**Background**

A system integrator equips steel fabrication shops and needs a heavy-load AGV transfer cart. It carries plate, pipe and long workpieces between bays where no rails can be laid. The integrator fits each cart to one customer's route, remote control and network. About 20 a year are needed.

**Goals**

- Carry 10,000 kg, lying on the deck or on as few as two bearers laid right across it. The load's centre may be 500 mm lengthwise and 200 mm sideways off the deck's middle.
- Offer a flat deck at least 5 m long and 1.8 m wide.
- Drive both ways at 18 m/min or more when laden, turn on the spot within a 7 m circle, and move sideways into machine bays, where an operator attends.
- Run laden for 2.8 hours on a charge, and recharge within 8 hours.
- Stop for a person who stands or lies ahead of either end. After a stop button is pressed, halt within 300 mm, laden.
- If power fails, be towable with the load still on.

**Constraints**

- At most 6.8 m long and 2.2 m wide, with the deck no more than 700 mm above the floor.
- At most 5.5 t empty, so that the hall crane can lift it.
- Concrete floors with joints, at times damp, and ramps of 3 %. The drive must keep its grip at a ramp's foot.
- Magnetic guide tape is already laid in the floors.
- Site chargers give 48 V and 80 A, so the cart runs on 48 V.
- Wheels, drives and electrics must be replaceable without cutting the body.

# The design

### What ten tonnes does to the wheels

The pieces add up to about 4.7 t, although my specification sets 4.2 t. I size the wheels for the heavier figure: 14.7 t laden, or 144 kN. I take the ramp as 2 degrees (3.5 %) to keep some reserve.

| Choice | Alternative | Why it loses |
|---|---|---|
| Two sprung steer-drives on the centre line, four twin casters under the load | Four steer-drives at the corners | Each takes a quarter of the payload. On springs of 120 N/mm, 24.5 kN sinks the deck 204 mm |
| | Mecanum wheels | 36 kN a wheel would stand on one or two narrow rollers, over floor joints |
| Sprung drives | Drives fixed to the frame | At a ramp's foot a wheel is left 410 × 3,790 / 4,200 × 0.035 = 13 mm short of the floor |
| Vertical guide rods | Trailing arm, 400 long | 30 mm of travel tilts the steering axis 4.3 degrees. Steered across, the 138 mm tread then stands 10 mm up at one edge |
| Tapered beams | 350 deep throughout | 425 to the caster seat + 350 + 12 of deck = 787 mm, over the limit |
| | 163 deep throughout | Payload at midspan gives 187 MPa and 16 mm of sag |

The casters are bought units rated at 5 t (49 kN). On a flat floor the worst one, with the load off centre and the wheels trailing sideways, takes 24.5 × (1 + 0.5/2.1) × (1 + 0.31/0.675) + 3 = 47 kN.

### Deep in the middle, shallow over the casters

Two welded box beams, 150 wide with 10 mm walls, stand at x = ±675. They are 350 deep in the middle and 163 over the casters. The hardest case is a bearer at the deck's end with the load off centre and the caster wheels trailing inward: 37 kN × 1.0 m = 37 kN m on 275 cm³, or 135 MPa, against a yield of 235. Box-section cross members and outriggers carry the 12 mm deck, which is 5,980 × 2,000.

### A drive that follows the floor

Each unit hangs on four hardened 50 mm rods, with ±30 mm of travel. Four springs press with 4 × 30 × (327 − 205) = 14.6 kN. With the unit's weight the wheel stands on 18 kN, 14 at full droop. The empty cart then keeps 10 of its 46 kN on the casters. Two rubber buffers meet the carrier 22 mm up.

### Grip on a damp ramp

The slope asks 5.0 kN, speeding up at 0.1 m/s² 1.5, and rolling at 2 % 2.9. Together that is 9.4 kN, or 820 N m a wheel.

| | Needed | Given |
|---|---|---|
| Traction, each wheel | 820 N m | 8 N m × 160 × 0.85 = 1,088; reducer rated 1,200 |
| Holding on the slope | 440 N m | brake 8 × 160 = 1,280 |
| Steering, tyre scrubbing | 0.8 × 18 kN × 138/4 mm = 500 N m | 2.4 × 600 × 0.8 = 1,150, held to 800 |

Grip is the real limit. At the ramp's foot one wheel drops to about 15.6 kN, so the tyres need 9.4/33.6 = 0.28. Damp concrete gives about 0.3.

The reducer lies inside a hollow spindle. Two tapered roller bearings carry the hub, and a floating spline takes only torque to it. A slewing ring with 120 outside teeth carries the whole fork, and a 20-tooth pinion turns it.

### Something for a tow bar to hook on to

A turned boss, 80 across, is welded to the last cross member at each end and comes 5 mm out through the end face. It takes an M36 swivelling eye rated 4 t at any angle, which is to be supplied with the 24 V lead that opens the brakes; neither is in the model yet. The eye is screwed in only for a tow. A fixed hitch would stand some 50 mm out, almost level with the safety edge's nose, and could strike a knee before the edge has stopped the cart.

The laden cart asks 9.4 kN on the ramp, and dead drives that slide instead of rolling add 0.8 × 36 = 29. That makes 38 kN against the eye's 39, too thin a margin on a guessed friction of 0.8, so a higher-rated eye must be chosen. Those 38 kN put 38 × 1.2/4 = 11.4 kN m on the cross member's 67 cm³, or 170 MPa, even without the deck's help. The boss goes in after the deck and end face, so a torch reaches only the lower half of its foot, from under the frame. A weld 125 long and 4 thick there takes 38,000/500 = 76 MPa. Dead forks don't steer, so a bend drags the leading tyre sideways. That asks 0.8 × 18 × 3.6/4.85 = 11 kN across the eye.

### People ahead, and people beside

Each end has a laser scanner tipped 6 degrees down. Its plane falls from 258 mm above the floor to 120 at 1,300 ahead, so it meets a person lying there. A rubber safety edge below it has 16 mm of overtravel, which is too little from more than 0.1 m/s. After a scanner trip the cart therefore creeps for 1,300 mm. Even then a laden stop takes up to 15 mm by my estimate, too close to 16 to count on, so the edge needs the greater overtravel listed at the end. The flanks have stop buttons but no scanners, so sideways travel is held to 0.1 m/s under a pendant's enabling button. A turn on the spot with the wheels at 0.1 m/s would swing the corners at 0.1 × 3.15/1.8 = 0.175. In turns with a wheel steered over 10, 20 and 35 degrees, the safety controller therefore holds the wheels to 0.17, 0.1 and 0.055 m/s. The corners then swing out at 0.1 m/s at most.

### Leads through a turning fork

Motor and brake leads run along one beam, encoder leads and the ends' trunks along the other, through welded loops. On each carrier the leads lie in flat spirals 660 long between two clamps. Steering bends them and doesn't twist them.

### Pieces for twenty carts a year

Stamping or casting tools would not pay at this number. Most plates are laser-cut, so shapes stay flat or simply folded. Milling is kept for seats, dowel holes and a few thick pieces.

| Pieces | Material | Process |
|---|---|---|
| Deck, hatches, beams, skirts, end faces, trays | S235 | laser, some folded; frame pieces welded |
| Cross members, outriggers, skirt stays | S235 | sawn section |
| Carriers, turntables | S355, 25 mm | laser, mill |
| Wheel brackets | S355, 60 mm | flame-cut, mill |
| Cage plates | S235, 20 mm | laser, ream; spring seats milled |
| Spindles, hubs, drive caps, spring cups | C45 | turn |
| Bosses for eyes | S235 | turn, tap |
| Guide rods | C45 | turn, harden, grind, chrome |
| Pinions | 42CrMo4 | turn, broach, hob |
| Springs | spring steel | coil |
| Bumper rails; safety edges | aluminium 6063-T6; EPDM | cut from extrusions |
| Electrical box | S235 sheet | laser, fold, weld |

Motors, reducers, bearings, slewing rings, tyres, casters, battery, drivers, controllers and sensors are bought. Drivers and guide sensors talk over CAN, and a Wi-Fi client and remote receiver link the cart to the site.

### Building it, and getting back in

The frame is welded and gets its wheels upside down, then it is turned over. Each drive unit is built on the bench, closed under a press and bolted to the frame's underside. Its dowels enter one hole and one slot, which leaves their pitch free by 3 mm each way for weld distortion. Casters are shimmed to within 0.5 mm. Hatches and side covers open the bays that hold drives or electrics. A drive unit comes out downward, so the cart must be lifted for that. For smaller jobs two jack nuts under each drive hatch raise the wheel.

### Verdict on each target

| Target | Result |
|---|---|
| 10 t, off centre | Missed on an uneven floor, with up to 68 of 49 kN on a caster. On a flat one 47, a margin that 0.5 mm of error in the shims can use up; 135 MPa in the beams |
| Deck 5 × 1.8 m | Met: 5.98 × 2.0 m, with cut corners |
| 6.8 × 2.2 m, deck 700 mm | Met: 6,098 mm over the safety edges, 2,001 over the cover screws, deck at 600. The eyes stand above it and screw out |
| 5.5 t empty | Met at 4.2 t specified or 4.7 t summed; to be weighed |
| 18 m/min | Met straight ahead and in wide bends: 3,000/160 × π × 0.35 = 20.6. In bends of less than 1.8/tan 10° = 10 m radius the flanks' limit leaves 0.17 × 60 = 10 or less |
| Ramp, damp floor | To be tested: 0.28 needed of about 0.3 |
| 7 m turning circle, sideways | Met: 6.29 m; ±95 degrees of steering, sideways only at 0.1 m/s |
| 2.8 hours | 400 Ah / 125 A = 3.2 h with both traction motors at rated current, before steering and controls; to be tested |
| Recharge in 8 h | Met: 400 Ah / 80 A = 5 h |
| Stop within 300 mm | About 140 mm down a damp ramp, estimated; to be tested |
| Person ahead | Missed for a limb lower than 120 mm, which isn't seen. With the leading wheels at a ramp's crest, 2,240 mm short of the scan field's end, that becomes 120 + 2,240 × 0.035 = 198; the rest to be tested |
| Towing laden | Not shown yet: a 24 V lead opens both brakes on a dead cart, and the boss and cross member at either end hold the 38 kN asked straight ahead, but the eye's 39 leaves too little in hand. Round a bend to be tested, with 11 kN across the eye |
| Guide tape | Met: sensor 40 mm up, and 40 + 420 × 0.035 = 55 at a ramp's crest, of a 60 mm range |
| Replaceable parts | Met: drive units, casters and electrics are screwed or clipped in, except the safety edges' switch strips, which lie behind glued rubber caps |

The cart as drawn has these weak spots:

- The margin of grip on damp ramps is small. If the tyres slip in the test, the drives need stronger springs, and the frame ballast to keep the empty casters down.
- Something under 120 mm high, or 198 at a ramp's crest, can be struck at full speed.
- The flanks are unwatched.
- Dead drives keep the angle at which they stopped, so a tow round a bend, or after a failure in sideways travel, drags their tyres. A way to turn or lift them with the load on has to be worked out before release.
- An uneven floor can push a centred load onto two diagonal casters, 54 kN each, above their rating. Only the treads' give of about 1.5 mm and the shims hold that off.
- If the cart does come out at 4.2 t, only about 5 kN stays on the empty casters. It then needs ballast, since softer springs would cost grip.

### Casters and safety edges too small for ten tonnes

The model that follows has none of these changes, and all three hold up its release:

- Casters rated at 8 t: an uneven floor and a load off centre can put 49 × (1 + 0.61/2.1) + 5 = 68 kN on one. They may raise the deck.
- End safety edges across the cart's full width, set as low as the ramps allow, with more overtravel than the laden stop proves to need, 140 mm by my estimate. They lengthen the cart by 0.25 m or more, and its fuller corners must still turn within 7 m.
- Safety edges along the flanks too. They widen the cart, which has 200 mm to spare.

design.py (build123d, millimetres) builds the pieces and their assembly, and ends with product, the parts list, where each made piece names the folder of its shop programs. Part 1 of 5:

FILE: design.py
"""Ten-tonne trackless transfer cart with two sprung steer-drive units and four twin casters."""

from collections import namedtuple
from math import acos, asin, cos, degrees, hypot, pi, radians, sin, tan

from build123d import *


# ---------------------------------------------------------------- body
LENGTH, WIDTH, HEIGHT, CLEARANCE = 6000, 2000, 600, 50
DECK_T, OVERHANG, END_LEDGE = 12, 6, 4  # the deck overhangs the sides and corners, and leaves a ledge on each end face
UNDER = HEIGHT - DECK_T
EDGE_BREAK = 0.5  # ground on the cut edges that a hand meets, before painting
SIDE_X, END_Y = WIDTH / 2 - OVERHANG, LENGTH / 2 - OVERHANG
CORNER_W, CORNER_ANGLE = 160, 35
CORNER_D = CORNER_W * tan(radians(CORNER_ANGLE))
DECK_SEAM = 1500  # the deck is four plates, each within the laser's table
WALL_T, WALL_R = 6, 10  # end faces, recesses and trays, with their inside bend radius
RECESS_W, RECESS_DEPTH, RECESS_FLOOR, RECESS_ROOF = 1520, 140, 130, 358
RECESS_BACK = END_Y - RECESS_DEPTH
EYE_X, CORNER_EYE_Y, LIFT_EYE_Y = 870, 2880, 1250
CORNER_EYE_TURNS = (0, 50, 50, 0)  # as they come tight
BOSS_D, BOSS_HEAD_D, CORNER_BOSS_D, CORNER_BOSS_H, WELD_PLAY, WELD_BEVEL, SHANK_PLAY = 50, 70, 40, 40, 0.4, 4, 1
Eye = namedtuple("Eye", "thread shank collar outside inside")
CORNER_EYE, LIFT_EYE = Eye(20, 30, 40, 72, 40), Eye(24, 36, 50, 90, 50)  # DIN 580
BAY_HATCH, DRIVE_HATCH, END_HATCH, HATCH_R, HATCH_GAP = (1300, 606), (556, 556), (556, 410), 10, 2
BAY_HATCH_PITCH, DRIVE_HATCH_PITCH, END_HATCH_PITCH, HATCH_LIFT_PITCH = (1260, 250), 510, 260, 400
HATCH_SEAL_T, HATCH_SEAL_H, LEDGE_W, LEDGE_X = 3, 10, 80, 275  # the gap squeezes the foam by a third

# Safety edge, scanner and stop buttons
BUMPER_Z, BUMPER_H, BUMPER_DEPTH, BUMPER_R, BUMPER_WALL, BUMPER_CAP_T = 97, 58, 42, 26, 4, 4
BUMPER_L = RECESS_W - 2 * BUMPER_CAP_T
RAIL_H, RAIL_DEPTH, RAIL_BASE, RAIL_WALL, RAIL_MOUTH = 40, 13, 3, 2.5, 22
RAIL_SCREWS, RAIL_PITCH, EDGE_CABLE_X, EDGE_CABLE_HOLE = 6, 270, -738, 16  # the hole passes the M12 plug of the strip's lead
EDGE_PLAY = 0.75  # on every face that guides the rubber in its rail, or the strip in the rubber
STRIP_H, STRIP_T, STRIP_WEB, STRIP_END = 14, 6, 2, EDGE_CABLE_X + 24  # switch strip, with its lead at this end
RIDGE_R, STRIP_LIP, HOLLOW_R = 1.5, 2, 1  # the ridge under the strip, the lips beside it, and the corners inside the rubber
EDGE_RIB_T, EDGE_RIB_GAP, EDGE_RIB_TOP_GAP = 3, 7, 2.5  # two ribs, kinked at half their height, hold the ridge up
NOTCH_W, NOTCH_X = 14, EDGE_CABLE_X + 12  # open toward the bumper's end
SCANNER_Y, SCANNER_W, SCANNER_BASE_H, SCANNER_HEAD_D, SCANNER_H = END_Y - 66, 98, 68, 64, 148
FOOT_W, FOOT_T, FOOT_H, FOOT_PITCH, SCANNER_PITCH, SCANNER_SINK_D = 152, 6, 20, (126, 70), 70, 15
# The foot tips the scan plane down: 258 above the floor at the head, 200 at 550 ahead, and 120 at the end of the 1300 long field, so that it meets a person who lies there
SCANNER_TILT, SCANNER_SEAT_Z = 6, 15
SCANNER_SEAT = Pos(Z=SCANNER_SEAT_Z) * Rot(X=-SCANNER_TILT)
SCANNER_CABLE_Z, GROMMET_HOLE = 170, 25  # the M12 plug on the scanner's lead passes the holes
STOP_Z, STOP_PITCH, STOP_DISC_D, STOP_DISC_T, STOP_HEAD_D, STOP_STROKE = 294, 90, 90, 2, 56, 5
STOP_BOX, STOP_BOX_DEPTH, PANEL_HOLE = 110, 64, 22.5  # IEC 60947-5-1 22 mm devices
ALARM_Y, ALARM_Z = 2740, 330

# Skirts and covers
SKIRT_T, SKIRT_R, SKIRT_LIP, SKIRT_SEAM, SKIRT_END = 4, 5, 40, 1250, 2650
END_SKIRT_Y, COVER_SPREAD = (SKIRT_SEAM + SKIRT_END) / 2, 760  # one opening reaches the drive unit, the other the end bay
COVER_T, COVER_Z, COVER_SIZE, COVER_OPENING, COVER_PITCH = 3, 300, (560, 300), (500, 240), (265, 270)
PANEL_SIZE, PANEL_LIP, PANEL_DEPTH, PANEL_R, PANEL_OPENING, PANEL_PITCH = (494, 272), 36, 34, 3, (500, 280), (220, 316)
DISPLAY_AT, DISPLAY_CUT, DISPLAY_PITCH = (110, 10), (192, 138), (208, 154)
KEY_AT, RESET_AT, PENDANT_AT, ANTENNA_AT, SIDE_STOP_AT = (-50, 40), (-130, 40), (-210, 40), (-130, -70), (-210, -70)
ISOLATOR_AT, CHARGE_AT, CHARGE_CONTACTOR_AT, POWER_CUT, POWER_PITCH = (0, -75), (150, -20), (50, 60), 60, 64
RELEASE_AT, WAKE_AT = (-210, 40), (170, 80)

# ---------------------------------------------------------------- frame
BEAM_X, BEAM_W, BEAM_H, BEAM_T = 675, 150, 350, 10
BEAM_IN, BEAM_OUT, FLANGE_W = BEAM_X - BEAM_W / 2, BEAM_X + BEAM_W / 2, BEAM_W - 2 * BEAM_T
BEAM_END, WEB_SPLICE, FLANGE_SPLICE, TAPER_Y, TAPER_ANGLE, FLANGE_R = END_Y - WALL_T, 1000, 800, 1290, 25, 16
MEMBER_W, MEMBER_H, MEMBER_T, MEMBER_R = 80, 120, 8, 12
BAY_Y, DRIVE_STATION, END_STATION = 625, 2350, 2780
STATIONS = [-END_STATION, -DRIVE_STATION, -LIFT_EYE_Y, -BAY_Y, 0, BAY_Y, LIFT_EYE_Y, DRIVE_STATION, END_STATION]
OUTRIGGER_L = SIDE_X - SKIRT_T - BEAM_OUT
TOW_THREAD, TOW_DEPTH, TOW_BOSS_D, TOW_BOSS_OUT = 36, 60, 80, 5  # it stands out of the end face for a fillet weld
TOW_BOSS_L = END_Y + TOW_BOSS_OUT - END_STATION - MEMBER_W / 2
ANGLE_W, ANGLE_T, VENT_D = 40, 4, 8
STAY_L = UNDER - MEMBER_H - CLEARANCE - SKIRT_T - SKIRT_R
PAD_T, PLATE_T = 25, 20
TRAY_Z, TRAY_TOP, TRAY_L, TRAY_RIB_L, TRAY_RIB_PITCH = 110, 330, 520, 1140, 200
TRAY_FLOOR = TRAY_Z + WALL_T
LOOP_X, LOOP_W, LOOP_H, LOOP_ROD, LOOP_R, END_LOOP_X = 530, 120, 42, 8, 12, 625
GEAR_PLATE_W, GEAR_PLATE_Z, GEAR_PLATE_TOP = 360, 100, 560
GEAR_PLATE_Y = END_STATION - MEMBER_W / 2 - WALL_T
JUNCTION_Z, JUNCTION_SIZE, GUIDE_Z, GUIDE_SIZE = 320, (160, 100, 50), 65, (200, 50, 25)
GUIDE_BOLT_Z, GUIDE_BOLT_PITCH, GUIDE_SCREW_PITCH, GUIDE_SOCKET_X, GUIDE_T = 125, 160, 170, 45, 5
HANGER_Y, HANGER_Z = DRIVE_STATION + MEMBER_W / 2 + WALL_T, GUIDE_BOLT_Z - 15
STRAP_X, STRAP_T, STRAP_WASHER_T = 145, 3, 1.6

# ---------------------------------------------------------------- bearings and screws
Bearing = namedtuple("Bearing", "bore outside width cup")
WHEEL_BEARING = Bearing(190, 260, 45, 34)  # 32938
Ring = namedtuple("Ring", "bore outside width")
WHEEL_SEAL, WHEEL_NUT, CAP_PLUG = Ring(230, 270, 15), Ring(190, 220, 28), Ring(0, 80, 8)  # DIN 3760, KML 38, end cap seal
FIT, LARGE_FIT = 0.04, 0.2  # play of pilots and sliding seats, taken off the shaft
PRESS = 0.04  # grip on bearing rings
TYRE_PRESS = 0.4  # grip in the tyre's band: 100 kN to press on, 14,000 N m, and 3,400 with band and hub 0.3 off toward loose; it closes the hub's bore by 0.07
SEAT = 1.5  # depth to which seats are milled flat in rolled plate
PITCH = {3: 0.5, 4: 0.7, 5: 0.8, 6: 1, 8: 1.25, 10: 1.5, 12: 1.75, 16: 2, 20: 2.5, 24: 3, 36: 4}
CLEAR = {3: 3.4, 4: 4.5, 5: 5.5, 6: 6.6, 8: 9, 10: 11, 12: 13.5, 16: 17.5, 20: 22}
CLINCH = {4: (5.4, 7.9, 2), 6: (8.7, 11, 4)}  # self-clinching nuts: shank, body, height
CORE = {3: 2.5, 4: 3.3, 5: 4.2, 6: 5, 8: 6.8, 10: 8.5, 12: 10.2, 16: 14, 20: 17.5, 24: 21, 36: 32}

# ---------------------------------------------------------------- casters
CASTER_Y, CASTER_H, TRAIL, CASTER_D, CASTER_W, TREAD, TREAD_CROWN, TWIN_PITCH = 2100, 400, 110, 300, 80, 20, 250, 100
CASTER_PLATE_SIZE, CASTER_PAD_SIZE, CASTER_BOLT_PITCH = (390, 290), (400, 300), (320, 220)
CASTER_SHIM_T = 5
CASTER_PLATE_Z, BEAM_SEAT = CASTER_H - PLATE_T, CASTER_H + CASTER_SHIM_T + PLATE_T
TAPER_RISE = BEAM_SEAT - (UNDER - BEAM_H)
TAPER_END = TAPER_Y + TAPER_RISE / tan(radians(TAPER_ANGLE))

# ---------------------------------------------------------------- steer-drive units
DRIVE_Y, WHEEL_D, WHEEL_W, STEER_RANGE, STEER_STOP = 1800, 350, 140, 95, 100
TRAVEL = 30  # each way; a 2 degree ramp takes 13 of it, the laden treads 1.5 and the shimmed casters 0.5
AXLE_Z, HUB_D, BAND_D, HUB_SHOULDER, HUB_END = WHEEL_D / 2, 300, WHEEL_D - 2 * TREAD, 24, 77  # the hub fits a press-on tyre 350 x 140 x 300
CONE_X, CONE_SPACER_D, SHIM_T = HUB_SHOULDER / 2 + WHEEL_BEARING.width, 212, 1
SPINDLE_BORE, SPINDLE_SEAT, SPINDLE_END, SPINDLE_PILOT, SPINDLE_PCD, SPINDLE_SCREWS, SPINDLE_SEAT_D = 160, 40, -88, 180, 205, 8, WHEEL_SEAL.bore + 2
BRACKET_X, BRACKET_W, BRACKET_T, BRACKET_WEB, BRACKET_DROP, BRACKET_POCKET, BRACKET_CHANNEL, BRACKET_TAP = 95, 276, 60, 20, 125, 236, 112, 32
CAP_X, CAP_T, CAP_D, CAP_OUTSIDE, CAP_BORE, CAP_SPIGOT, CAP_PCD, CAP_SCREWS, CAP_BOSS_D, CAP_BOSS_X = -92, 12, BAND_D, 256, 232, 10, 280, 8, 110, -132
SPLINES, SPLINE_BORE, SPLINE_D, SPLINE_W, SPLINE_FLOAT, O_RING = 8, 62, 72, 12, 3, (255, 3)  # ISO 14, 8 x 62 x 72
TRACTION_RATIO, STEER_RATIO, REDUCER_FLANGE_T = 160, 100, 14
MOTOR_X = BRACKET_X + BRACKET_WEB + REDUCER_FLANGE_T
Motor = namedtuple("Motor", "frame length flange pilot pcd screw shaft shaft_l key rotor")
TRACTION_MOTOR, STEER_MOTOR = Motor(130, 175, 14, 110, 145, 8, 22, 50, 6, 80), Motor(80, 135, 10, 70, 90, 6, 19, 35, 6, 46)
BRAKE_L, BRAKE_D, BRAKE_PCD, ENCODER_L, ENCODER_D, ENCODER_PCD, TAIL_D = 40, 126, 108, 28, 56, 66, 14
BRAKE_X = MOTOR_X + TRACTION_MOTOR.length
TABLE_Z, TABLE_T, TABLE_R, TABLE_SEAT_D, EAR_W, FLAG_R, FLAG_W = 358, 25, 236, 420, 140, 268, 30
TABLE_TOP, TABLE_WEB = TABLE_Z + TABLE_T, TABLE_T - 2 * SEAT
BRACKET_TOP = TABLE_Z + SEAT - AXLE_Z
SLOT_X, SLOT_SIZE, SLOT_R, PHASE_PITCH = 143, (34, 104), 10, 20
MODULE, RING_TEETH, PINION_TEETH, BACKLASH, ROOT_R = 4, 120, 20, 0.2, 1.8
PINION_X = -MODULE * (RING_TEETH + PINION_TEETH) / 2
EAR_END = PINION_X - EAR_W / 2
RING_Z, RING_H, RING_STEP, RING_BORE, RING_RACE, RING_FACE = TABLE_TOP - SEAT, 56, 10, 340, 404, 30
RING_TOP = RING_Z + RING_H
INNER_PCD, OUTER_PCD, INNER_SCREWS, OUTER_SCREWS, DOWEL_D, DOWEL_L, DOWEL_OUT, DOWEL_GRIP = 368, 438, 8, 12, 10, 30, 10, 0.03
DOWEL_SEAT, DOWEL_IN = DOWEL_D - DOWEL_GRIP, DOWEL_L - DOWEL_OUT  # the dowels are pressed into the slewing rings and the wheel bracket
DOWEL_WAY, DOWEL_WAY_DEPTH, DOWEL_MOUTH = DOWEL_D + 0.1, DOWEL_OUT + 2, 0.5  # the hole and the slot that each pair enters, and their lead-in
PINION_Z, PINION_W, PINION_BORE, PINION_WASHER_T, KEY = 380, 40, 32, 6, (10, 8, 36)  # DIN 6885 A
GUARD_W, GUARD_L, GUARD_H, GUARD_T, GUARD_R, GUARD_PITCH = 120, 100, 50, 3, 6, 40
KEYWAY_TO = PINION_BORE / 2 + 3.3
STEER_CASE_L, STEER_CASE_D, STEER_FLANGE, STEER_PILOT, STEER_PCD = 125, 115, 124, 90, 140  # the pinion passes the pilot's hole
CARRIER_Z, CARRIER_T, CARRIER_R, CARRIER_SEAT_D, ARM_W, CABLE_HOLE = RING_TOP - SEAT, 25, 330, 472, 180, 200
CARRIER_TOP = CARRIER_Z + CARRIER_T
RING_SCREW_SINK, ACCESS_D, ACCESS_ANGLE, GREASE_HOLE, GREASE_ANGLE = (20, 12.5), 32, 225, 22, 120
CLAMP_SIZE, CLAMP_PITCH, CLAMP_R, CLAMP_COLUMN, CLAMP_ROWS, MAST_SCREW_Y = (54, 20, 70), 40, 200, 7, range(17, 62, 11), 58
JACK_R, JACK_ANGLES, JACK_L, JACK_GRIP = 280, (135, 315), 110, 16
JACK_NUT_W, JACK_NUT_H, JACK_FLANGE_D, JACK_FLANGE_T = 15, 11.4, 21.8, 1.5  # DIN 6927 M10; its flange spans the lug's wide hole
LUG_W, LUG_T, LUG_END, LUG_SCREWS, LUG_WELL, LUG_SCREW_SINK = 60, 40, 18, (45, 88), (26, 32), (20, 13)
POST_D, POST_R, HOME_R, HOME_ANGLE, HOME_Z = 40, 292, 258, -35, TABLE_TOP + 3
POST_ANGLE = 180 - STEER_STOP - degrees(asin((EAR_W + POST_D) / 2 / POST_R))
ROD_PITCH, ROD_D, ROD_UPPER_D, ROD_PILOT_D, ROD_PILOT_L, ROD_TAP, ROD_WASHER_T, RELIEF_W = 640, 50, 60, 25, 18, 28, 6, 4
CAGE_TOP_Z, CAGE_PCD, CAGE_SCREWS, LOBE_W = UNDER - PAD_T - PLATE_T, 710, 8, 130
TOP_PLATE_R, BOTTOM_PLATE_R, PAD_OPENING, CAGE_DOWEL_D, CAGE_DOWEL_L, DOWEL_SLOT, DOWEL_LEAD = (300, 390), (415, 450), 500, 12, 40, 6, 2
DOWEL_DEPTH = CAGE_DOWEL_L - PLATE_T + 2
# 30 N/mm: 18 kN on each drive wheel with the unit's weight, 14 at full droop and 21 where the buffers meet. The empty cart keeps 10 of its 46 kN on the casters, which would lift at 23 a wheel
SPRING_WIRE, SPRING_D, SPRING_COILS, SPRING_FREE, SPRING_L, SPRING_SEAT = 12, 104, 9, 327, 205, 3
SPRING_Z = CAGE_TOP_Z + SPRING_SEAT - SPRING_L
CUP_D, CUP_BORE, CUP_FLOOR, CUP_FLANGE_D, CUP_FLANGE_T, CUP_PCD = 124, SPRING_D + 4, 24, 160, 12, 142
CUP_Z, CUP_SEAT_D = CARRIER_TOP - SEAT, CUP_FLANGE_D + 2
BUSH_L, BUSH_D, BUSH_FLANGE_D, BUSH_FLANGE_T, BUSH_PCD = 192, 80, 116, 13, 98  # LMF50L mounting; they reach below the axle, so the wheel's pull cocks them with only 2.3 times itself
ROD_PLAY = 0.3  # lets a bush tilt 1.6 mrad; the carrier's arms bend 1.2
BUFFER_D, BUFFER_L, BUFFER_STUD, BUFFER_PCD = 60, 60, 18, 670  # the carrier meets the two buffers 22 up, and they add 6 kN over the rest of the travel
BUSH_Z = SPRING_Z - CUP_FLOOR
ROD_Z = BUSH_Z - BUSH_L - TRAVEL
ROD_L, ROD_SHOULDER = CAGE_TOP_Z - ROD_Z, SPRING_Z + TRAVEL - ROD_Z
STAY_R, STAY_T, STAY_HEAD, STAY_FOOT, STAY_LEG, STAY_PITCH, STAY_BOLT_Z, STAY_SHIM_T = 460, 10, 300, 120, 50, 40, ROD_Z - PLATE_T / 2, 5
JACK_NUT_Z = CAGE_TOP_Z - LUG_WELL[1] + TRAVEL + 1  # parked clear of full droop

# ---------------------------------------------------------------- battery and electrical box
BOX_Y, BATTERY_Y = -BAY_Y / 2, BAY_Y / 2
UPPER_ROW, MIDDLE_ROW, LOWER_ROW, UNDER_BEAM = 370, 330, 285, 207  # heights of the glands, and of the cables that cross under a beam
BATTERY_SIZE, BATTERY_BOLT_PITCH = (860, 480, 320), (900, 400)
FUSE_X, FUSE_SIZE, FUSE_PORTS = 545, (170, 40, 30), {"in": (60, 0, 18), "out": (-60, 0, 18)}
BATTERY_PORTS = {"plus": (1, FUSE_PORTS["in"][0], LOWER_ROW), "minus": (1, -20, LOWER_ROW), "charge plus": (1, -150, UNDER_BEAM), "charge minus": (1, -110, UNDER_BEAM),
                 "data": (-1, 0, LOWER_ROW)}  # side, y, height
BOX_SIZE, BOX_T, BOX_R, BOX_LIP, BOX_END_T, LID_PITCH, LID_DROP = (860, 480, 300), 2, 3, 26, 4, (260, 512), 20
GASKET_T, GASKET_W, LID_GAP, LID_SPACER_D, BREATHER_AT = 6, 28, 4, 10, (-200, 14)  # the spacers set the foam's squeeze to a third
LID_SIZE = (BOX_SIZE[0] + 16, BOX_SIZE[1] + 2 * BOX_LIP + 8)
CHASSIS_SIZE, CHASSIS_T, CHASSIS_PITCH, CHASSIS_RISE = (830, 456), 5, (780, 420), 12
CHASSIS_Z = TRAY_FLOOR + BOX_T + CHASSIS_RISE + CHASSIS_T
BOARD_SIZE, BOARD_T, BOARD_PITCH, BOARD_RISE = (120, 120), 1.6, (108, 108), 10
DIN_X, DIN_L, DIN_W, DIN_H, DIN_PITCH = -300, 430, 35, 7.5, 200  # EN 60715
EAR, EAR_T, SOCKET_H = 14, 4, 10
# A device: its size, where its copies stand on the chassis plate, and its sockets (x, y, diameter)
Device = namedtuple("Device", "size at ports")
DEVICES = {
    "Traction driver": Device((170, 130, 55), [(295, -115), (295, 115)], {"U": (60, -30, 14), "V": (60, 0, 14), "W": (60, 30, 14), "plus": (-65, -30, 14), "minus": (-65, 30, 14), "encoder": (10, 0, 12), "can": (-25, 45, 10),
                                                                           "logic": (-25, -45, 10), "safety": (15, -45, 12)}),
    "Steering driver": Device((110, 80, 40), [(100, -178), (100, 178)], {"motor": (40, 0, 14), "encoder": (-40, 0, 12), "plus": (15, -24, 10), "minus": (15, 24, 10), "can": (-15, -24, 10), "link": (-15, 24, 10),
                                                                         "logic": (-42, -26, 10), "safety": (-42, 26, 12)}),
    "Contactor": Device((66, 56, 60), [(352, 0), (232, 0)], {"in": (17, 0, 18), "out": (-17, 0, 18), "coil": (0, -13, 9), "tap": (20, 19, 8), "return": (-20, 19, 8)}),
    "Fuse block": Device((130, 50, 40), [(90, -60)], {"feed": (50, 0, 18), "a": (26, 0, 14), "b": (4, 0, 14), "c": (-16, 0, 10), "d": (-34, 0, 10)}),
    "Control fuse": Device((60, 24, 28), [(135, -112)], {"in": (18, 0, 10), "out": (-18, 0, 10)}),
    "Bus block": Device((130, 30, 30), [(90, 60)], {"feed": (50, 0, 18), "a": (26, 0, 14), "b": (4, 0, 14), "c": (-16, 0, 10), "d": (-34, 0, 10), "e": (-52, 0, 10)}),
    "Precharge resistor": Device((100, 30, 22), [(85, 0)], {"a": (38, 0, 8), "b": (-38, 0, 8)}),
    "Converter": Device((160, 90, 45), [(-110, -165)], {"plus": (60, 25, 10), "minus": (60, -25, 10), "out": (-60, 25, 10), "enable": (-60, -30, 10)}),
    "Navigation controller": Device((160, 100, 50), [(-110, 160)], {"front": (60, -32, 10), "rear": (60, 35, 10), "power": (-25, 35, 10), "plc": (-25, -32, 10), "radio": (15, 0, 10),
                                                                    "front guide": (-62, -25, 10), "rear guide": (-62, 40, 10)}),
}
MODULES = {
    "PLC": Device((90, 90, 75), [(DIN_X, -165)], {"display": (-30, 0, 12), "board": (30, 25, 10), "navigation": (30, -20, 10)}),
    "Safety controller": Device((90, 150, 75), [(DIN_X, -45)], {"front": (-30, -55, 18), "rear": (-30, 55, 18), "left panel": (-30, 0, 12), "right panel": (32, 0, 12),
                                                                "main": (32, -50, 9), "second": (32, -25, 9), "brakes": (32, 30, 10), "alarms": (32, 55, 10),
                                                                "front steering": (0, -62, 12), "front traction": (0, -35, 12), "rear traction": (0, 18, 12), "rear steering": (0, 62, 12)}),
    "Charge manager": Device((90, 44, 75), [(DIN_X, 52)], {"battery": (-30, 0, 10)}),
    "Supply terminal": Device((90, 66, 55), [(DIN_X, 107)], {"in": (32, -22, 10), "wake": (-10, -7, 10), "board": (32, 0, 10), "navigation": (32, 22, 10),
                                                             "front steering": (-25, -22, 10), "front traction": (5, -11, 10), "rear traction": (5, 11, 10), "rear steering": (-25, 11, 10)}),
    "Radio": Device((90, 44, 75), [(DIN_X, 162)], {"left antenna": (-30, 0, 9), "right antenna": (32, 4, 9), "network": (0, -10, 10)}),
}
BOARD = Device((*BOARD_SIZE, BOARD_T), [(-110, 0)], {"front brake": (48, -22, 0), "rear brake": (48, 22, 0), "alarms": (48, 0, 0), "brake supply": (-48, 25, 0), "supply": (-48, 6, 0), "orders": (-48, -18, 0),
                                                     "release": (-48, 42, 0)})
WAKE_SIZE, WAKE_PORTS = (90, 56, 32), {"plus": (25, -15, 10), "minus": (-5, -15, 10), "out": (25, 15, 10)}
ELECTRICS = {**DEVICES, **MODULES, "Brake board": BOARD}
# Sockets whose cables leave the box, each through a gland straight across from it: (device, copy, socket), height, thread
POWER_GLANDS = [*((("Traction driver", k, phase), UPPER_ROW, 16) for k in (0, 1) for phase in "UVW"), *((("Steering driver", k, "motor"), UPPER_ROW, 16) for k in (0, 1)),
                (("Brake board", 0, "front brake"), UPPER_ROW, 16), (("Brake board", 0, "rear brake"), UPPER_ROW, 16),
                (("Contactor", 0, "in"), LOWER_ROW, 25), (("Bus block", 0, "feed"), LOWER_ROW, 25),
                (("Safety controller", 0, "right panel"), MIDDLE_ROW, 16), (("Radio", 0, "right antenna"), MIDDLE_ROW, 16),
                (("Brake board", 0, "release"), MIDDLE_ROW, 16), (("Supply terminal", 0, "wake"), MIDDLE_ROW, 16)]
SIGNAL_GLANDS = [*(((driver, k, "encoder"), UPPER_ROW, 16) for driver in ("Traction driver", "Steering driver") for k in (0, 1)),
                 *((("Navigation controller", 0, f"{end} guide"), MIDDLE_ROW, 16) for end in ("front", "rear")), (("Converter", 0, "enable"), MIDDLE_ROW, 16),
                 *((("Safety controller", 0, end), LOWER_ROW, 25) for end in ("front", "rear")), (("Safety controller", 0, "left panel"), LOWER_ROW, 16),
                 (("PLC", 0, "display"), LOWER_ROW, 16), (("Charge manager", 0, "battery"), LOWER_ROW, 16), (("Radio", 0, "left antenna"), LOWER_ROW, 16)]

ON_FLOOR = (Align.CENTER, Align.CENTER, Align.MIN)
HANGING = (Align.CENTER, Align.CENTER, Align.MAX)


# ---------------------------------------------------------------- patterns and sketches
def polar(radius, angle):
    return radius * cos(radians(angle)), radius * sin(radians(angle))


def circle_of(count, diameter, start=0):
    return [polar(diameter / 2, start + 360 * k / count) for k in range(count)]


def grid_of(dx, dy, nx=2, ny=2):
    return [((i - (nx - 1) / 2) * dx, (j - (ny - 1) / 2) * dy) for i in range(nx) for j in range(ny)]


def at_height(points, z):
    return [(x, y, z) for x, y in points]


RODS, BUFFERS = grid_of(ROD_PITCH, ROD_PITCH), circle_of(2, BUFFER_PCD, 45)
CAGE_HOLES, CAGE_DOWELS = circle_of(CAGE_SCREWS, CAGE_PCD, 180 / CAGE_SCREWS), circle_of(2, CAGE_PCD, 90)
INNER_HOLES, OUTER_HOLES = circle_of(INNER_SCREWS, INNER_PCD, 22.5), circle_of(OUTER_SCREWS, OUTER_PCD, 15)
INNER_DOWELS, OUTER_DOWELS = circle_of(2, INNER_PCD, 90), circle_of(2, OUTER_PCD)
POSTS, HOME, JACKS = [polar(POST_R, side * POST_ANGLE) for side in (-1, 1)], polar(HOME_R, HOME_ANGLE), [polar(JACK_R, angle) for angle in JACK_ANGLES]
LUG_HOLES, GREASE_POINT = [polar(JACK_R + x, angle) for angle in JACK_ANGLES for x in LUG_SCREWS], polar(OUTER_PCD / 2, GREASE_ANGLE)
BRACKET_HOLES, BRACKET_DOWELS = [(x, side * y) for x, y in ((112, 73), (112, 108), (137, 73)) for side in (-1, 1)], [(105, -40), (105, 40)]
TOOLING_HOLES, GUARD_HOLES = [polar(TABLE_R - 12, angle) for angle in (-90, 0, 90)], grid_of(GUARD_PITCH, 0, 2, 1)
CLAMP_HOLES, MAST_HOLES = grid_of(CLAMP_PITCH, 0, 2, 1), [(x, MAST_SCREW_Y) for x in (-15, 15)]
CARRIER_CLAMPS = [Rot(Z=turn) * Pos(Y=-CLAMP_R) * Rot(Z=-90) for turn in (0, 180)]  # power, then signals
STAY_FACES, STAY_HOLES = [Rot(Z=turn) * Plane.YZ.offset(STAY_R).location for turn in (0, 90, 180, 270)], grid_of(STAY_PITCH, 0, 3, 1)
CUP_HOLES, BUSH_HOLES = circle_of(4, CUP_PCD), circle_of(4, BUSH_PCD, 45)
SPINDLE_HOLES, CAP_HOLES = circle_of(SPINDLE_SCREWS, SPINDLE_PCD, 22.5), circle_of(CAP_SCREWS, CAP_PCD, 22.5)
STEER_HOLES, BRAKE_HOLES, ENCODER_HOLES = circle_of(4, STEER_PCD, 45), circle_of(3, BRAKE_PCD, 30), circle_of(2, ENCODER_PCD)
COVER_HOLES, PANEL_HOLES, BAY_HATCH_HOLES = grid_of(*COVER_PITCH, 3), grid_of(*PANEL_PITCH, 3), grid_of(*BAY_HATCH_PITCH, 2, 3)
RAIL_HOLES, LID_HOLES = grid_of(RAIL_PITCH, 0, RAIL_SCREWS, 1), grid_of(*LID_PITCH, 4)
DRIVE_HATCH_HOLES, END_HATCH_HOLES = grid_of(DRIVE_HATCH_PITCH, DRIVE_HATCH_PITCH), grid_of(DRIVE_HATCH_PITCH, END_HATCH_PITCH)
HATCH_PLUGS, SCANNER_HOLES = grid_of(HATCH_LIFT_PITCH, 0, 2, 1), grid_of(SCANNER_PITCH, SCANNER_PITCH)
GUIDE_BOLTS = [(side * GUIDE_BOLT_PITCH / 2, GUIDE_BOLT_Z) for side in (-1, 1)]
BAY_HATCH_Y, END_HATCH_Y = DECK_T + HATCH_GAP + BAY_HATCH[1] / 2, (DRIVE_STATION + END_STATION) / 2
CHAMFERS = [Plane((side * (SIDE_X - CORNER_W / 2), END_Y - CORNER_D / 2, STOP_Z), x_dir=(-cos(radians(CORNER_ANGLE)), side * sin(radians(CORNER_ANGLE)), 0),
                  z_dir=(side * sin(radians(CORNER_ANGLE)), cos(radians(CORNER_ANGLE)), 0)) for side in (-1, 1)]
END_FACE = Plane((0, END_Y, 0), x_dir=(-1, 0, 0), z_dir=(0, 1, 0))
SKIRT_FACE = Plane((0, 0, COVER_Z), x_dir=(0, 1, 0), z_dir=(1, 0, 0))
ALARM_FACE = Plane((SIDE_X, ALARM_Y, ALARM_Z), x_dir=(0, 1, 0), z_dir=(1, 0, 0))


def ear_holes(size):
    """Screw holes in the two mounting ears of a bought device."""
    length, width, _ = size
    return grid_of(length + EAR, width - 2 * EAR, 2, 2 if width > 100 else 1)


def socket(device, copy, name):
    """Mouth of a device's socket, in the cart."""
    size, at, ports = ELECTRICS[device]
    rise = BOARD_RISE if device == "Brake board" else SOCKET_H + DIN_H * (device in MODULES)
    return Vector(at[copy][0] + ports[name][0], BOX_Y + at[copy][1] + ports[name][1], CHASSIS_Z + size[2] + rise)


def half_section(steps, edge=0.5):
    """Half section of a turned piece from its corners (diameter, height), every square outside corner broken by edge."""
    corners = [Vector(d / 2, z) for d, z in steps]
    sense = sum(a.cross(b).Z for a, b in zip(corners, corners[1:] + corners[:1]))
    points = []
    for before, here, after in zip(corners[-1:] + corners, corners, corners[1:] + corners[:1]):
        inward, outward = here - before, after - here
        square = abs(inward.normalized().dot(outward.normalized())) < 0.01
        if edge and square and here.X > 0 and inward.cross(outward).Z * sense > 0 and min(inward.length, outward.length) >= 2 * edge:
            points += [here - inward.normalized() * edge, here + outward.normalized() * edge]
        else:
            points.append(here)
    with BuildSketch(Plane.XZ) as section:
        Polygon(*points, align=None)
    return section.sketch


def ring_section(bore, outside, low, high, edge=0.5):
    return half_section([(bore, low), (outside, low), (outside, high), (bore, high)], edge)


def folded(plane, outline, thickness, radius):
    """Section of bent plate: one face runs along the outline, and the metal lies to its left."""
    near = [Vector(p) for p in outline]
    ways = [(b - a).normalized() for a, b in zip(near, near[1:])]
    lefts = [Vector(-way.Y, way.X) for way in ways]
    far = [p + (a + b) * (thickness / (1 + a.dot(b))) for p, a, b in zip(near, lefts[:1] + lefts, lefts + lefts[-1:])]
    with BuildSketch(plane) as section:
        Polygon(*near, *far[::-1], align=None)
        for k in range(1, len(near) - 1):
            outer, inner = (near[k], far[k]) if ways[k - 1].cross(ways[k]).Z > 0 else (far[k], near[k])
            fillet(section.vertices().sort_by_distance(inner)[0], radius)
            fillet(section.vertices().sort_by_distance(outer)[0], radius + thickness)
    return section.sketch


def rounded(plane, corners):
    """Outline from corners (x, y, radius)."""
    with BuildSketch(plane) as section:
        Polygon(*[corner[:2] for corner in corners], align=None)
        for x, y, radius in corners:
            if radius:
                fillet(section.vertices().sort_by_distance((x, y))[0], radius)
    return section.sketch


def gear_outline(teeth, z=0, turn=0, top=0):
    """Involute spur teeth, 20 degrees, with one tooth on +x before the turn; top runs the flanks on past the tip circle."""
    pressure, pitch_r = radians(20), MODULE * teeth / 2
    base_r, tip_r, root_r = pitch_r * cos(pressure), pitch_r + MODULE + top, pitch_r - 1.25 * MODULE
    start_r = max(base_r, root_r)

    def half_tooth(r):
        roll = acos(base_r / max(r, base_r))
        return degrees((pi * MODULE / 2 - BACKLASH) / (2 * pitch_r) + tan(pressure) - pressure - tan(roll) + roll)

    flank = [start_r + (tip_r - start_r) * k / 6 for k in range(7)]
    with BuildSketch(Plane.XY.offset(z)) as outline:
        with BuildLine(mode=Mode.PRIVATE) as tooth:
            for side in (-1, 1):
                Spline(*[polar(r, side * half_tooth(r)) for r in flank])
                if start_r > root_r:
                    Line(polar(root_r, side * half_tooth(root_r)), polar(start_r, side * half_tooth(start_r)))
            RadiusArc(polar(tip_r, half_tooth(tip_r)), polar(tip_r, -half_tooth(tip_r)), tip_r)
            RadiusArc(polar(root_r, 360 / teeth - half_tooth(root_r)), polar(root_r, half_tooth(root_r)), root_r)
        make_face([edge.rotate(Axis.Z, turn + 360 * k / teeth) for k in range(teeth) for edge in tooth.edges()])
    return outline.sketch


def holes(points, diameter, depth=None):
    """Through holes in the piece that is being built; with a depth, only that far each way."""
    with Locations(*points):
        Hole(diameter / 2, depth)


def blind_threads(places, size, depth):
    """Tapped blind holes: the thread, three pitches of core hole, and the drill's point."""
    core, bottom = CORE[size], depth + 3 * PITCH[size]
    with Locations(*places):
        Cylinder(size / 2, depth, align=HANGING, mode=Mode.SUBTRACT)
        Cylinder(core / 2, bottom, align=HANGING, mode=Mode.SUBTRACT)
        with Locations((0, 0, -bottom)):
            Cone(0, core / 2, core / 2 / tan(radians(59)), align=HANGING, mode=Mode.SUBTRACT)


def blind_dowel_holes(places, depth):
    """Reamed to grip the dowel, with the drill's point below."""
    with Locations(*places):
        Cylinder(DOWEL_SEAT / 2, depth, align=HANGING, mode=Mode.SUBTRACT)
        with Locations((0, 0, -depth)):
            Cone(0, DOWEL_SEAT / 2, DOWEL_SEAT / 2 / tan(radians(59)), align=HANGING, mode=Mode.SUBTRACT)


def slot_centres(dowels):
    """End centres of the second dowel's slot, which points at the first dowel."""
    hole, slot = map(Vector, dowels)
    return [slot + (slot - hole).normalized() * side * DOWEL_SLOT / 2 for side in (-1, 1)]


def dowel_ways(dowels, z):
    """A hole for the first dowel and a slot for the second, which leaves their pitch free by 3 each way; both open in the seat at z."""
    with BuildSketch(Plane.XY.offset(z)) as mouths:
        with Locations(dowels[0]):
            Circle(DOWEL_WAY / 2)
        SlotCenterPoint(dowels[1], slot_centres(dowels)[1], DOWEL_WAY)
    extrude(mouths.sketch, DOWEL_WAY_DEPTH, both=True, mode=Mode.SUBTRACT)
    chamfer([rim for rim in edges() if mouths.sketch.distance_to(rim @ 0.5) < 0.001], DOWEL_MOUTH)


def break_edges(rims, edge):
    """Bevels cut edges of the piece that is being built; an edge of 0 leaves the blank as it is cut."""
    if edge:
        chamfer(rims, edge)


def countersunk(points, z, size):
    """Seats for ISO 10642 heads."""
    with Locations(*at_height(points, z)):
        CounterSinkHole(CLEAR[size] / 2, 1.12 * size, counter_sink_angle=90)


# ---------------------------------------------------------------- deck and skin
def hatch_opening(size, y):
    with BuildSketch() as opening:
        with Locations((0, y)):
            RectangleRounded(size[0] + 2 * HATCH_GAP, size[1] + 2 * HATCH_GAP, HATCH_R + HATCH_GAP)
    return opening.sketch


def make_deck_end_plate(edge=EDGE_BREAK):
    slant = OVERHANG * tan(radians(CORNER_ANGLE / 2)) + (OVERHANG + END_LEDGE) / tan(radians(CORNER_ANGLE))
    half = [(WIDTH / 2, DECK_SEAM, 0), (WIDTH / 2, END_Y - CORNER_D + OVERHANG * tan(radians(45 - CORNER_ANGLE / 2)), 20), (SIDE_X - CORNER_W + slant, END_Y - END_LEDGE, 20)]
    with BuildPart() as plate:
        extrude(rounded(Plane.XY, half + [(-x, y, r) for x, y, r in half[::-1]]), DECK_T, dir=(0, 0, 1))
        extrude(hatch_opening(DRIVE_HATCH, DRIVE_Y), DECK_T, mode=Mode.SUBTRACT)
        extrude(hatch_opening(END_HATCH, END_HATCH_Y), DECK_T, mode=Mode.SUBTRACT)
        break_edges(plate.edges().filter_by(Plane.XY).filter_by_position(Axis.Y, DECK_SEAM + 1, END_Y), edge)
        holes([(-EYE_X, CORNER_EYE_Y), (EYE_X, CORNER_EYE_Y)], CORNER_BOSS_D + WELD_PLAY)
    return plate.part


def make_deck_middle_plate(edge=EDGE_BREAK):
    with BuildPart() as plate:
        with BuildSketch():
            Rectangle(WIDTH, DECK_SEAM, align=(Align.CENTER, Align.MIN))
        extrude(amount=DECK_T)
        extrude(hatch_opening(BAY_HATCH, BAY_HATCH_Y), DECK_T, mode=Mode.SUBTRACT)
        break_edges(plate.edges().filter_by(Plane.XY).filter_by_position(Axis.Y, 1, DECK_SEAM - 1), edge)
        holes([(-EYE_X, LIFT_EYE_Y), (EYE_X, LIFT_EYE_Y)], BOSS_HEAD_D + WELD_PLAY)
    return plate.part


def hatch(size, screws, edge):
    with BuildPart() as plate:
        with BuildSketch():
            RectangleRounded(*size, HATCH_R)
        extrude(amount=DECK_T)
        break_edges(plate.edges().filter_by(Plane.XY), edge)
        countersunk(screws, DECK_T, 10)
        holes(HATCH_PLUGS, 12)  # M12 for lifting handles, plugged
    return plate.part


def make_bay_hatch(edge=EDGE_BREAK):
    return hatch(BAY_HATCH, BAY_HATCH_HOLES, edge)


def make_drive_hatch(edge=EDGE_BREAK):
    return hatch(DRIVE_HATCH, DRIVE_HATCH_HOLES, edge)


def make_end_hatch(edge=EDGE_BREAK):
    """Over the junction box and the guide sensor's setting screws."""
    return hatch(END_HATCH, END_HATCH_HOLES, edge)


def make_hatch_ledge():
    with BuildPart() as ledge:
        Box(LEDGE_W, END_STATION - DRIVE_STATION - MEMBER_W, DECK_T, align=ON_FLOOR)
        holes([(x - LEDGE_X, y) for x, y in END_HATCH_HOLES if x > 0], 10)
    return ledge.part


def make_end_face(edge=EDGE_BREAK):
    half = [(SIDE_X, SKIRT_END), (SIDE_X, END_Y - CORNER_D), (SIDE_X - CORNER_W, END_Y)]
    with BuildPart() as face:
        extrude(folded(Plane.XY.offset(CLEARANCE), half + [(-x, y) for x, y in half[::-1]], WALL_T, WALL_R), UNDER - CLEARANCE, dir=(0, 0, 1))
        break_edges(face.edges().filter_by(Plane.XY).filter_by_position(Axis.Y, SKIRT_END + 1, END_Y + 1), edge)
        with BuildSketch(END_FACE):
            with Locations((0, (RECESS_FLOOR + RECESS_ROOF) / 2)):
                RectangleRounded(RECESS_W, RECESS_ROOF - RECESS_FLOOR, 3)
        extrude(amount=-WALL_T, mode=Mode.SUBTRACT)
        break_edges(face.faces().sort_by(Axis.Y)[-1].inner_wires().edges(), edge)
        with BuildSketch(END_FACE):
            with Locations(*[(x, BUMPER_Z) for x, _ in RAIL_HOLES]):
                Circle(5 / 2)  # M5 for the bumper rail
            with Locations((-EDGE_CABLE_X, BUMPER_Z)):
                Circle(EDGE_CABLE_HOLE / 2)
            with Locations((0, MEMBER_Z)):
                Circle((TOW_BOSS_D + WELD_PLAY) / 2)
        extrude(amount=-WALL_T, mode=Mode.SUBTRACT)
        with BuildSketch(*CHAMFERS):
            Circle(PANEL_HOLE / 2)
            with GridLocations(STOP_PITCH, STOP_PITCH, 2, 2):
                Circle(CLEAR[6] / 2)
        extrude(amount=-WALL_T, mode=Mode.SUBTRACT)
        holes([ALARM_FACE.location], PANEL_HOLE, WALL_T)
    return face.part


def make_recess_liner():
    front, back, low, high = END_Y - WALL_T, RECESS_BACK - WALL_T, RECESS_FLOOR - WALL_T, RECESS_ROOF + WALL_T
    with BuildPart() as liner:
        extrude(folded(Plane.YZ, [(front, high), (back, high), (back, low), (front, low)], WALL_T, WALL_R), RECESS_W / 2, both=True)
        holes([(x, SCANNER_Y + y, RECESS_FLOOR) for x, y in grid_of(*FOOT_PITCH)], 6, WALL_T)
        holes([Pos(0, RECESS_BACK, SCANNER_CABLE_Z) * Rot(X=90)], GROMMET_HOLE, WALL_T)  # scanner cable
    return liner.part


def make_recess_cheek():
    with BuildPart() as cheek:
        Box(RECESS_DEPTH + WALL_T, RECESS_ROOF - RECESS_FLOOR + 4 * WALL_T, WALL_T, align=ON_FLOOR)
    return cheek.part


def skirt(length, stations, opening, corner, screws, edge):
    """Side plate with its lower edge folded in, and a service opening at each station."""
    with BuildPart() as plate:
        extrude(folded(Plane.XZ, [(-SKIRT_LIP, CLEARANCE), (0, CLEARANCE), (0, UNDER)], SKIRT_T, SKIRT_R), length / 2, both=True)
        break_edges(plate.edges().filter_by(Axis.Y).group_by(Axis.X)[0], edge)
        with BuildSketch(SKIRT_FACE):
            with Locations(*[(y, 0) for y in stations]):
                RectangleRounded(*opening, corner)
        extrude(amount=-SKIRT_T, mode=Mode.SUBTRACT)
        break_edges([rim for side in plate.faces() for rim in side.inner_wires().edges()], edge)
        with BuildSketch(SKIRT_FACE):
            with Locations(*[(y, 0) for y in stations]):
                with Locations(*screws):
                    Circle(CLINCH[6][0] / 2)
        extrude(amount=-SKIRT_T, mode=Mode.SUBTRACT)
    return plate.part


def make_middle_skirt(edge=EDGE_BREAK):
    return skirt(2 * SKIRT_SEAM, [0], PANEL_OPENING, 4, PANEL_HOLES, edge)


def make_end_skirt(edge=EDGE_BREAK):
    return skirt(SKIRT_END - SKIRT_SEAM, [-COVER_SPREAD / 2, COVER_SPREAD / 2], COVER_OPENING, 15, COVER_HOLES, edge)


def make_service_cover(edge=EDGE_BREAK):
    with BuildPart() as cover:
        with BuildSketch():
            RectangleRounded(*COVER_SIZE, 12)
        extrude(amount=COVER_T)
        break_edges(cover.edges().filter_by(Plane.XY), edge)
        holes(COVER_HOLES, CLEAR[6])
    return cover.part


def sunk_panel(edge):
    """A pan that keeps keys, knobs and sockets behind the skirt's face."""
    length, half = PANEL_SIZE[0], PANEL_SIZE[1] / 2
    side = [(half, 0), (half, PANEL_DEPTH), (half + PANEL_LIP, PANEL_DEPTH)]
    with BuildPart() as pan:
        extrude(folded(Plane.YZ, [(-y, z) for y, z in side[::-1]] + side, COVER_T, PANEL_R), length / 2, both=True)
        lips, ends = pan.edges().filter_by(Axis.X).group_by(Axis.Y), pan.edges().filter_by(Plane.YZ)
        break_edges(lips[0] + lips[-1] + ends.filter_by(lambda rim: rim.length > COVER_T + 1), edge)
        holes(PANEL_HOLES, CLEAR[6])
        holes([ANTENNA_AT, SIDE_STOP_AT], PANEL_HOLE)
    return pan.part


def make_panel_cheek():
    half, top = PANEL_SIZE[1] / 2 - COVER_T, PANEL_DEPTH
    with BuildPart() as cheek:
        extrude(rounded(Plane.XY, [(-half, COVER_T, PANEL_R), (half, COVER_T, PANEL_R), (half, top, 0), (-half, top, 0)]), COVER_T, dir=(0, 0, 1))
    return cheek.part


def make_control_panel(edge=EDGE_BREAK):
    with BuildPart() as panel:
        add(sunk_panel(edge))
        with BuildSketch():
            with Locations(DISPLAY_AT):
                RectangleRounded(*DISPLAY_CUT, 3)
                with GridLocations(*DISPLAY_PITCH, 2, 2):
                    Circle(CLINCH[4][0] / 2)
            with Locations(KEY_AT, RESET_AT, PENDANT_AT):
                Circle(PANEL_HOLE / 2)
        extrude(amount=COVER_T, mode=Mode.SUBTRACT)
    return panel.part


CONTACTOR_HOLES = [(x + dx, y + dy) for (x, y), size in ((CHARGE_CONTACTOR_AT, DEVICES["Contactor"].size), (WAKE_AT, WAKE_SIZE)) for dx, dy in ear_holes(size)]


def make_power_panel(edge=EDGE_BREAK):
    with BuildPart() as panel:
        add(sunk_panel(edge))
        with BuildSketch():
            with Locations(ISOLATOR_AT, CHARGE_AT):
                Circle(POWER_CUT / 2)
                with GridLocations(POWER_PITCH, POWER_PITCH, 2, 2):
                    Circle(CLINCH[4][0] / 2)
        extrude(amount=COVER_T, mode=Mode.SUBTRACT)
        holes(CONTACTOR_HOLES, CLEAR[5])
        holes([RELEASE_AT], PANEL_HOLE)
    return panel.part


def make_corner_boss():
    low = DECK_T - CORNER_BOSS_H
    with BuildPart() as boss:
        revolve(half_section([(CORNER_EYE.thread, low), (BOSS_D, low), (BOSS_D, 0), (CORNER_BOSS_D, 0), (CORNER_BOSS_D, DECK_T), (CORNER_EYE.thread, DECK_T)], 0), Axis.Z)
        chamfer([rim for rim in boss.edges().filter_by(GeomType.CIRCLE) if rim.radius > CORNER_EYE.thread / 2 and abs(rim.arc_center.Z) > 1], 1)
    return boss.part


def make_towing_boss():
    """Stands on the end cross member and takes a towing eye, which is screwed in only for a tow."""
    with BuildPart() as boss:
        revolve(half_section([(0, 0), (TOW_BOSS_D, 0), (TOW_BOSS_D, TOW_BOSS_L), (0, TOW_BOSS_L)], 1), Axis.Z)
        blind_threads([(0, 0, TOW_BOSS_L)], TOW_THREAD, TOW_DEPTH)
    return boss.part


def make_lifting_boss():
    low, shank = -MEMBER_H - MEMBER_T, BOSS_D - SHANK_PLAY  # it runs through the outrigger, and its bevel takes a weld that is ground flush
    with BuildPart() as boss:
        revolve(half_section([(0, low), (shank, low), (shank, 0), (BOSS_HEAD_D, 0), (BOSS_HEAD_D, DECK_T - WELD_BEVEL), (BOSS_HEAD_D - 2 * WELD_BEVEL, DECK_T), (0, DECK_T)], 1), Axis.Z)
        blind_threads([(0, 0, DECK_T)], LIFT_EYE.thread, LIFT_EYE.shank + 6)
    return boss.part


def mirrored(half):
    return half + [(out, -up, radius) for out, up, radius in half[::-1]]

# Sections across the safety edge: out from the end face, up from its middle, corner radius
RAIL_SECTION = mirrored([(0, -RAIL_H / 2, 0.5), (RAIL_DEPTH, -RAIL_H / 2, 1), (RAIL_DEPTH, -RAIL_MOUTH / 2, 0.5), (RAIL_DEPTH - RAIL_WALL, -RAIL_MOUTH / 2, 0.5),
                         (RAIL_DEPTH - RAIL_WALL, RAIL_WALL - RAIL_H / 2, 0.5), (RAIL_BASE, RAIL_WALL - RAIL_H / 2, 0.5)])
BUMPER_NOSE, BUMPER_FOOT, BUMPER_NECK, BUMPER_BACK = RAIL_DEPTH + BUMPER_DEPTH, RAIL_BASE + 3.5, RAIL_DEPTH - RAIL_WALL - EDGE_PLAY, RAIL_DEPTH + EDGE_PLAY
FOOT_SIDE, NECK_SIDE, STRIP_SIDE = RAIL_H / 2 - RAIL_WALL - EDGE_PLAY, RAIL_MOUTH / 2 - EDGE_PLAY, STRIP_H / 2 + EDGE_PLAY
BUMPER_SECTION = mirrored([(BUMPER_FOOT, -FOOT_SIDE, 1), (BUMPER_NECK, -FOOT_SIDE, 1), (BUMPER_NECK, -NECK_SIDE, 0), (BUMPER_BACK, -NECK_SIDE, 0),
                           (BUMPER_BACK, -BUMPER_H / 2, 3), (BUMPER_NOSE, -BUMPER_H / 2, BUMPER_R)])
STRIP_FRONT = BUMPER_NOSE - BUMPER_WALL
STRIP_BACK = STRIP_FRONT - STRIP_T - 2 * EDGE_PLAY
STRIP_Y = (STRIP_BACK + STRIP_FRONT) / 2
HOLLOW_BACK, HOLLOW_SIDE, RIDGE_Y = BUMPER_BACK + BUMPER_WALL, BUMPER_H / 2 - BUMPER_WALL, STRIP_BACK - RIDGE_R
BUMPER_HOLLOW = mirrored([(HOLLOW_BACK, -HOLLOW_SIDE, 0), (STRIP_FRONT, -HOLLOW_SIDE, BUMPER_R - BUMPER_WALL)])
NECK_HOLLOW = mirrored([(BUMPER_NECK, BUMPER_WALL - NECK_SIDE, HOLLOW_R), (BUMPER_BACK, BUMPER_WALL - NECK_SIDE, HOLLOW_R)])  # keeps the wall even
EDGE_RIB_TOP = RIDGE_Y - STRIP_WEB
EDGE_RIB = [(HOLLOW_BACK, EDGE_RIB_GAP / 2), ((HOLLOW_BACK + EDGE_RIB_TOP) / 2, EDGE_RIB_GAP / 2), (EDGE_RIB_TOP, EDGE_RIB_TOP_GAP / 2)]


def make_bumper_rail():
    with BuildPart() as rail:
        extrude(rounded(Plane.YZ, RAIL_SECTION), BUMPER_L / 2, both=True)
        holes([Pos(x, 0, 0) * Rot(X=90) for x, _ in RAIL_HOLES], CLEAR[5], RAIL_BASE)
        holes([Pos(EDGE_CABLE_X, 0, 0) * Rot(X=90)], EDGE_CABLE_HOLE, RAIL_BASE)
    return rail.part


def make_bumper():
    """The strip is drawn in by a wire from the notched end. Its lead turns back through the notch, which slides over it as the bumper goes home."""
    with BuildPart() as bumper:
        extrude(rounded(Plane.YZ, BUMPER_SECTION), BUMPER_L / 2, both=True)
        with BuildSketch(Plane.YZ) as hollow:  # the nose squeezes the strip on the ridge; the ribs then fold, and give 16 more after it has switched
            add(rounded(Plane.XY, BUMPER_HOLLOW))
            with Locations((RIDGE_Y, 0)):
                Rectangle(STRIP_WEB, BUMPER_H, align=(Align.MAX, Align.CENTER), mode=Mode.SUBTRACT)
                with GridLocations(0, 2 * STRIP_SIDE + STRIP_LIP, 1, 2):
                    Rectangle(STRIP_Y - RIDGE_Y, STRIP_LIP, align=(Align.MIN, Align.CENTER), mode=Mode.SUBTRACT)
            rib = Polygon(*EDGE_RIB, *[(out, up + EDGE_RIB_T) for out, up in EDGE_RIB[::-1]], align=None, mode=Mode.SUBTRACT)
            mirror(rib, Plane.XZ, mode=Mode.SUBTRACT)
            for out in (HOLLOW_BACK, EDGE_RIB_TOP, RIDGE_Y):
                fillet([corner for corner in hollow.vertices() if abs(corner.X - out) < 0.01], HOLLOW_R)
            fillet([corner for corner in hollow.vertices() if abs(corner.X - STRIP_Y) < 0.01], HOLLOW_R / 2)
            with Locations((RIDGE_Y, 0)):
                Circle(RIDGE_R, mode=Mode.SUBTRACT)
            add(rounded(Plane.XY, NECK_HOLLOW))
        extrude(amount=BUMPER_L / 2, both=True, mode=Mode.SUBTRACT)
        with BuildSketch(Plane.XZ):
            SlotCenterPoint((-BUMPER_L / 2, 0), (NOTCH_X, 0), NOTCH_W)
        extrude(amount=-STRIP_Y, mode=Mode.SUBTRACT)
    return bumper.part


def make_bumper_cap():
    with BuildPart() as cap:
        extrude(rounded(Plane.XY, mirrored([(0, -BUMPER_H / 2, 3), (BUMPER_NOSE, -BUMPER_H / 2, BUMPER_R)])), BUMPER_CAP_T, dir=(0, 0, 1))
    return cap.part


def make_scanner_foot_blank():
    with BuildPart() as blank:
        with BuildSketch():
            RectangleRounded(FOOT_W, SCANNER_W, 6)
        extrude(amount=FOOT_H)
    return blank.part


def make_scanner_foot():
    """A wedge between two flat ears."""
    screws = [SCANNER_SEAT * Pos(x, y, -FOOT_T) for x, y in SCANNER_HOLES]
    with BuildPart() as foot:
        add(make_scanner_foot_blank())
        with Locations(*at_height(grid_of(SCANNER_W + FOOT_W, 0, 2, 1), FOOT_T), SCANNER_SEAT):
            Box(FOOT_W, FOOT_W, FOOT_H, align=ON_FLOOR, mode=Mode.SUBTRACT)
        holes(grid_of(*FOOT_PITCH), CLEAR[6])
        with Locations(*screws):
            Cylinder(SCANNER_SINK_D / 2, FOOT_H, align=HANGING, mode=Mode.SUBTRACT)
        with Locations(*[screw * Rot(X=180) for screw in screws]):
            CounterSinkHole(CLEAR[5] / 2, 1.12 * 5, counter_sink_angle=90)
    return foot.part


# ---------------------------------------------------------------- welded frame
def plain_plate(length, width, thickness):
    with BuildPart() as plate:
        Box(length, width, thickness, align=ON_FLOOR)
    return plate.part


def make_middle_web():
    return plain_plate(2 * WEB_SPLICE, BEAM_H, BEAM_T)


def make_end_web():
    """Deep toward the middle, shallow where the caster swings under it."""
    with BuildPart() as web:
        extrude(rounded(Plane.XY, [(WEB_SPLICE, UNDER - BEAM_H, 0), (TAPER_Y, UNDER - BEAM_H, FLANGE_R + BEAM_T), (TAPER_END, BEAM_SEAT, FLANGE_R),
                                   (BEAM_END, BEAM_SEAT, 0), (BEAM_END, UNDER, 0), (WEB_SPLICE, UNDER, 0)]), BEAM_T, dir=(0, 0, 1))
    return web.part


def make_middle_top_flange():
    with BuildPart() as flange:
        Box(FLANGE_W, 2 * FLANGE_SPLICE, BEAM_T, align=ON_FLOOR)
        holes([(x - BEAM_X, side * BAY_HATCH_Y + y) for side in (-1, 1) for x, y in BAY_HATCH_HOLES if x > 0], 10)
    return flange.part


def make_middle_bottom_flange():
    return plain_plate(FLANGE_W, 2 * FLANGE_SPLICE, BEAM_T)


def make_end_top_flange():
    return plain_plate(FLANGE_W, BEAM_END - FLANGE_SPLICE, BEAM_T)


def make_end_bottom_flange():
    with BuildPart() as flange:
        extrude(folded(Plane.YZ, [(FLANGE_SPLICE, UNDER - BEAM_H), (TAPER_Y, UNDER - BEAM_H), (TAPER_END, BEAM_SEAT), (BEAM_END, BEAM_SEAT)], BEAM_T, FLANGE_R), FLANGE_W / 2, both=True)
    return flange.part


def diaphragm(beam_depth):
    """Corners are sniped to clear the flange welds and to vent the beam."""
    with BuildPart() as plate:
        with BuildSketch() as outline:
            Rectangle(FLANGE_W, beam_depth - 2 * BEAM_T)
            chamfer(outline.vertices(), 15)
        extrude(amount=BEAM_T)
    return plate.part


def make_deep_diaphragm():
    return diaphragm(BEAM_H)


def make_seat_diaphragm():
    return diaphragm(UNDER - BEAM_SEAT)


def box_section(length):
    with BuildPart() as tube:
        with BuildSketch(Plane.YZ):
            RectangleRounded(MEMBER_W, MEMBER_H, MEMBER_R)
            RectangleRounded(MEMBER_W - 2 * MEMBER_T, MEMBER_H - 2 * MEMBER_T, MEMBER_R - MEMBER_T, mode=Mode.SUBTRACT)
        extrude(amount=length / 2, both=True)
    return tube.part


def vented(length):
    with BuildPart() as tube:
        add(box_section(length))
        holes([(-length / 4, 0, -MEMBER_H / 2)], VENT_D, MEMBER_T)
    return tube.part


def make_cross_member():
    return vented(2 * BEAM_IN)


def make_outrigger():
    return vented(OUTRIGGER_L)


def make_eye_outrigger():
    """The boss's hole is drilled once the deck is on, through a bush in the deck's hole, so the two are in line wherever the welds have drawn them."""
    with BuildPart() as tube:
        add(vented(OUTRIGGER_L))
        holes([(EYE_X - BEAM_OUT - OUTRIGGER_L / 2, 0)], BOSS_D)
    return tube.part


def angle_section(length):
    with BuildPart() as angle:
        with BuildSketch():
            Rectangle(ANGLE_W, ANGLE_T, align=Align.MIN)
            Rectangle(ANGLE_T, ANGLE_W, align=Align.MIN)
        extrude(amount=length)
    return angle.part


def make_skirt_stay():
    return angle_section(STAY_L)
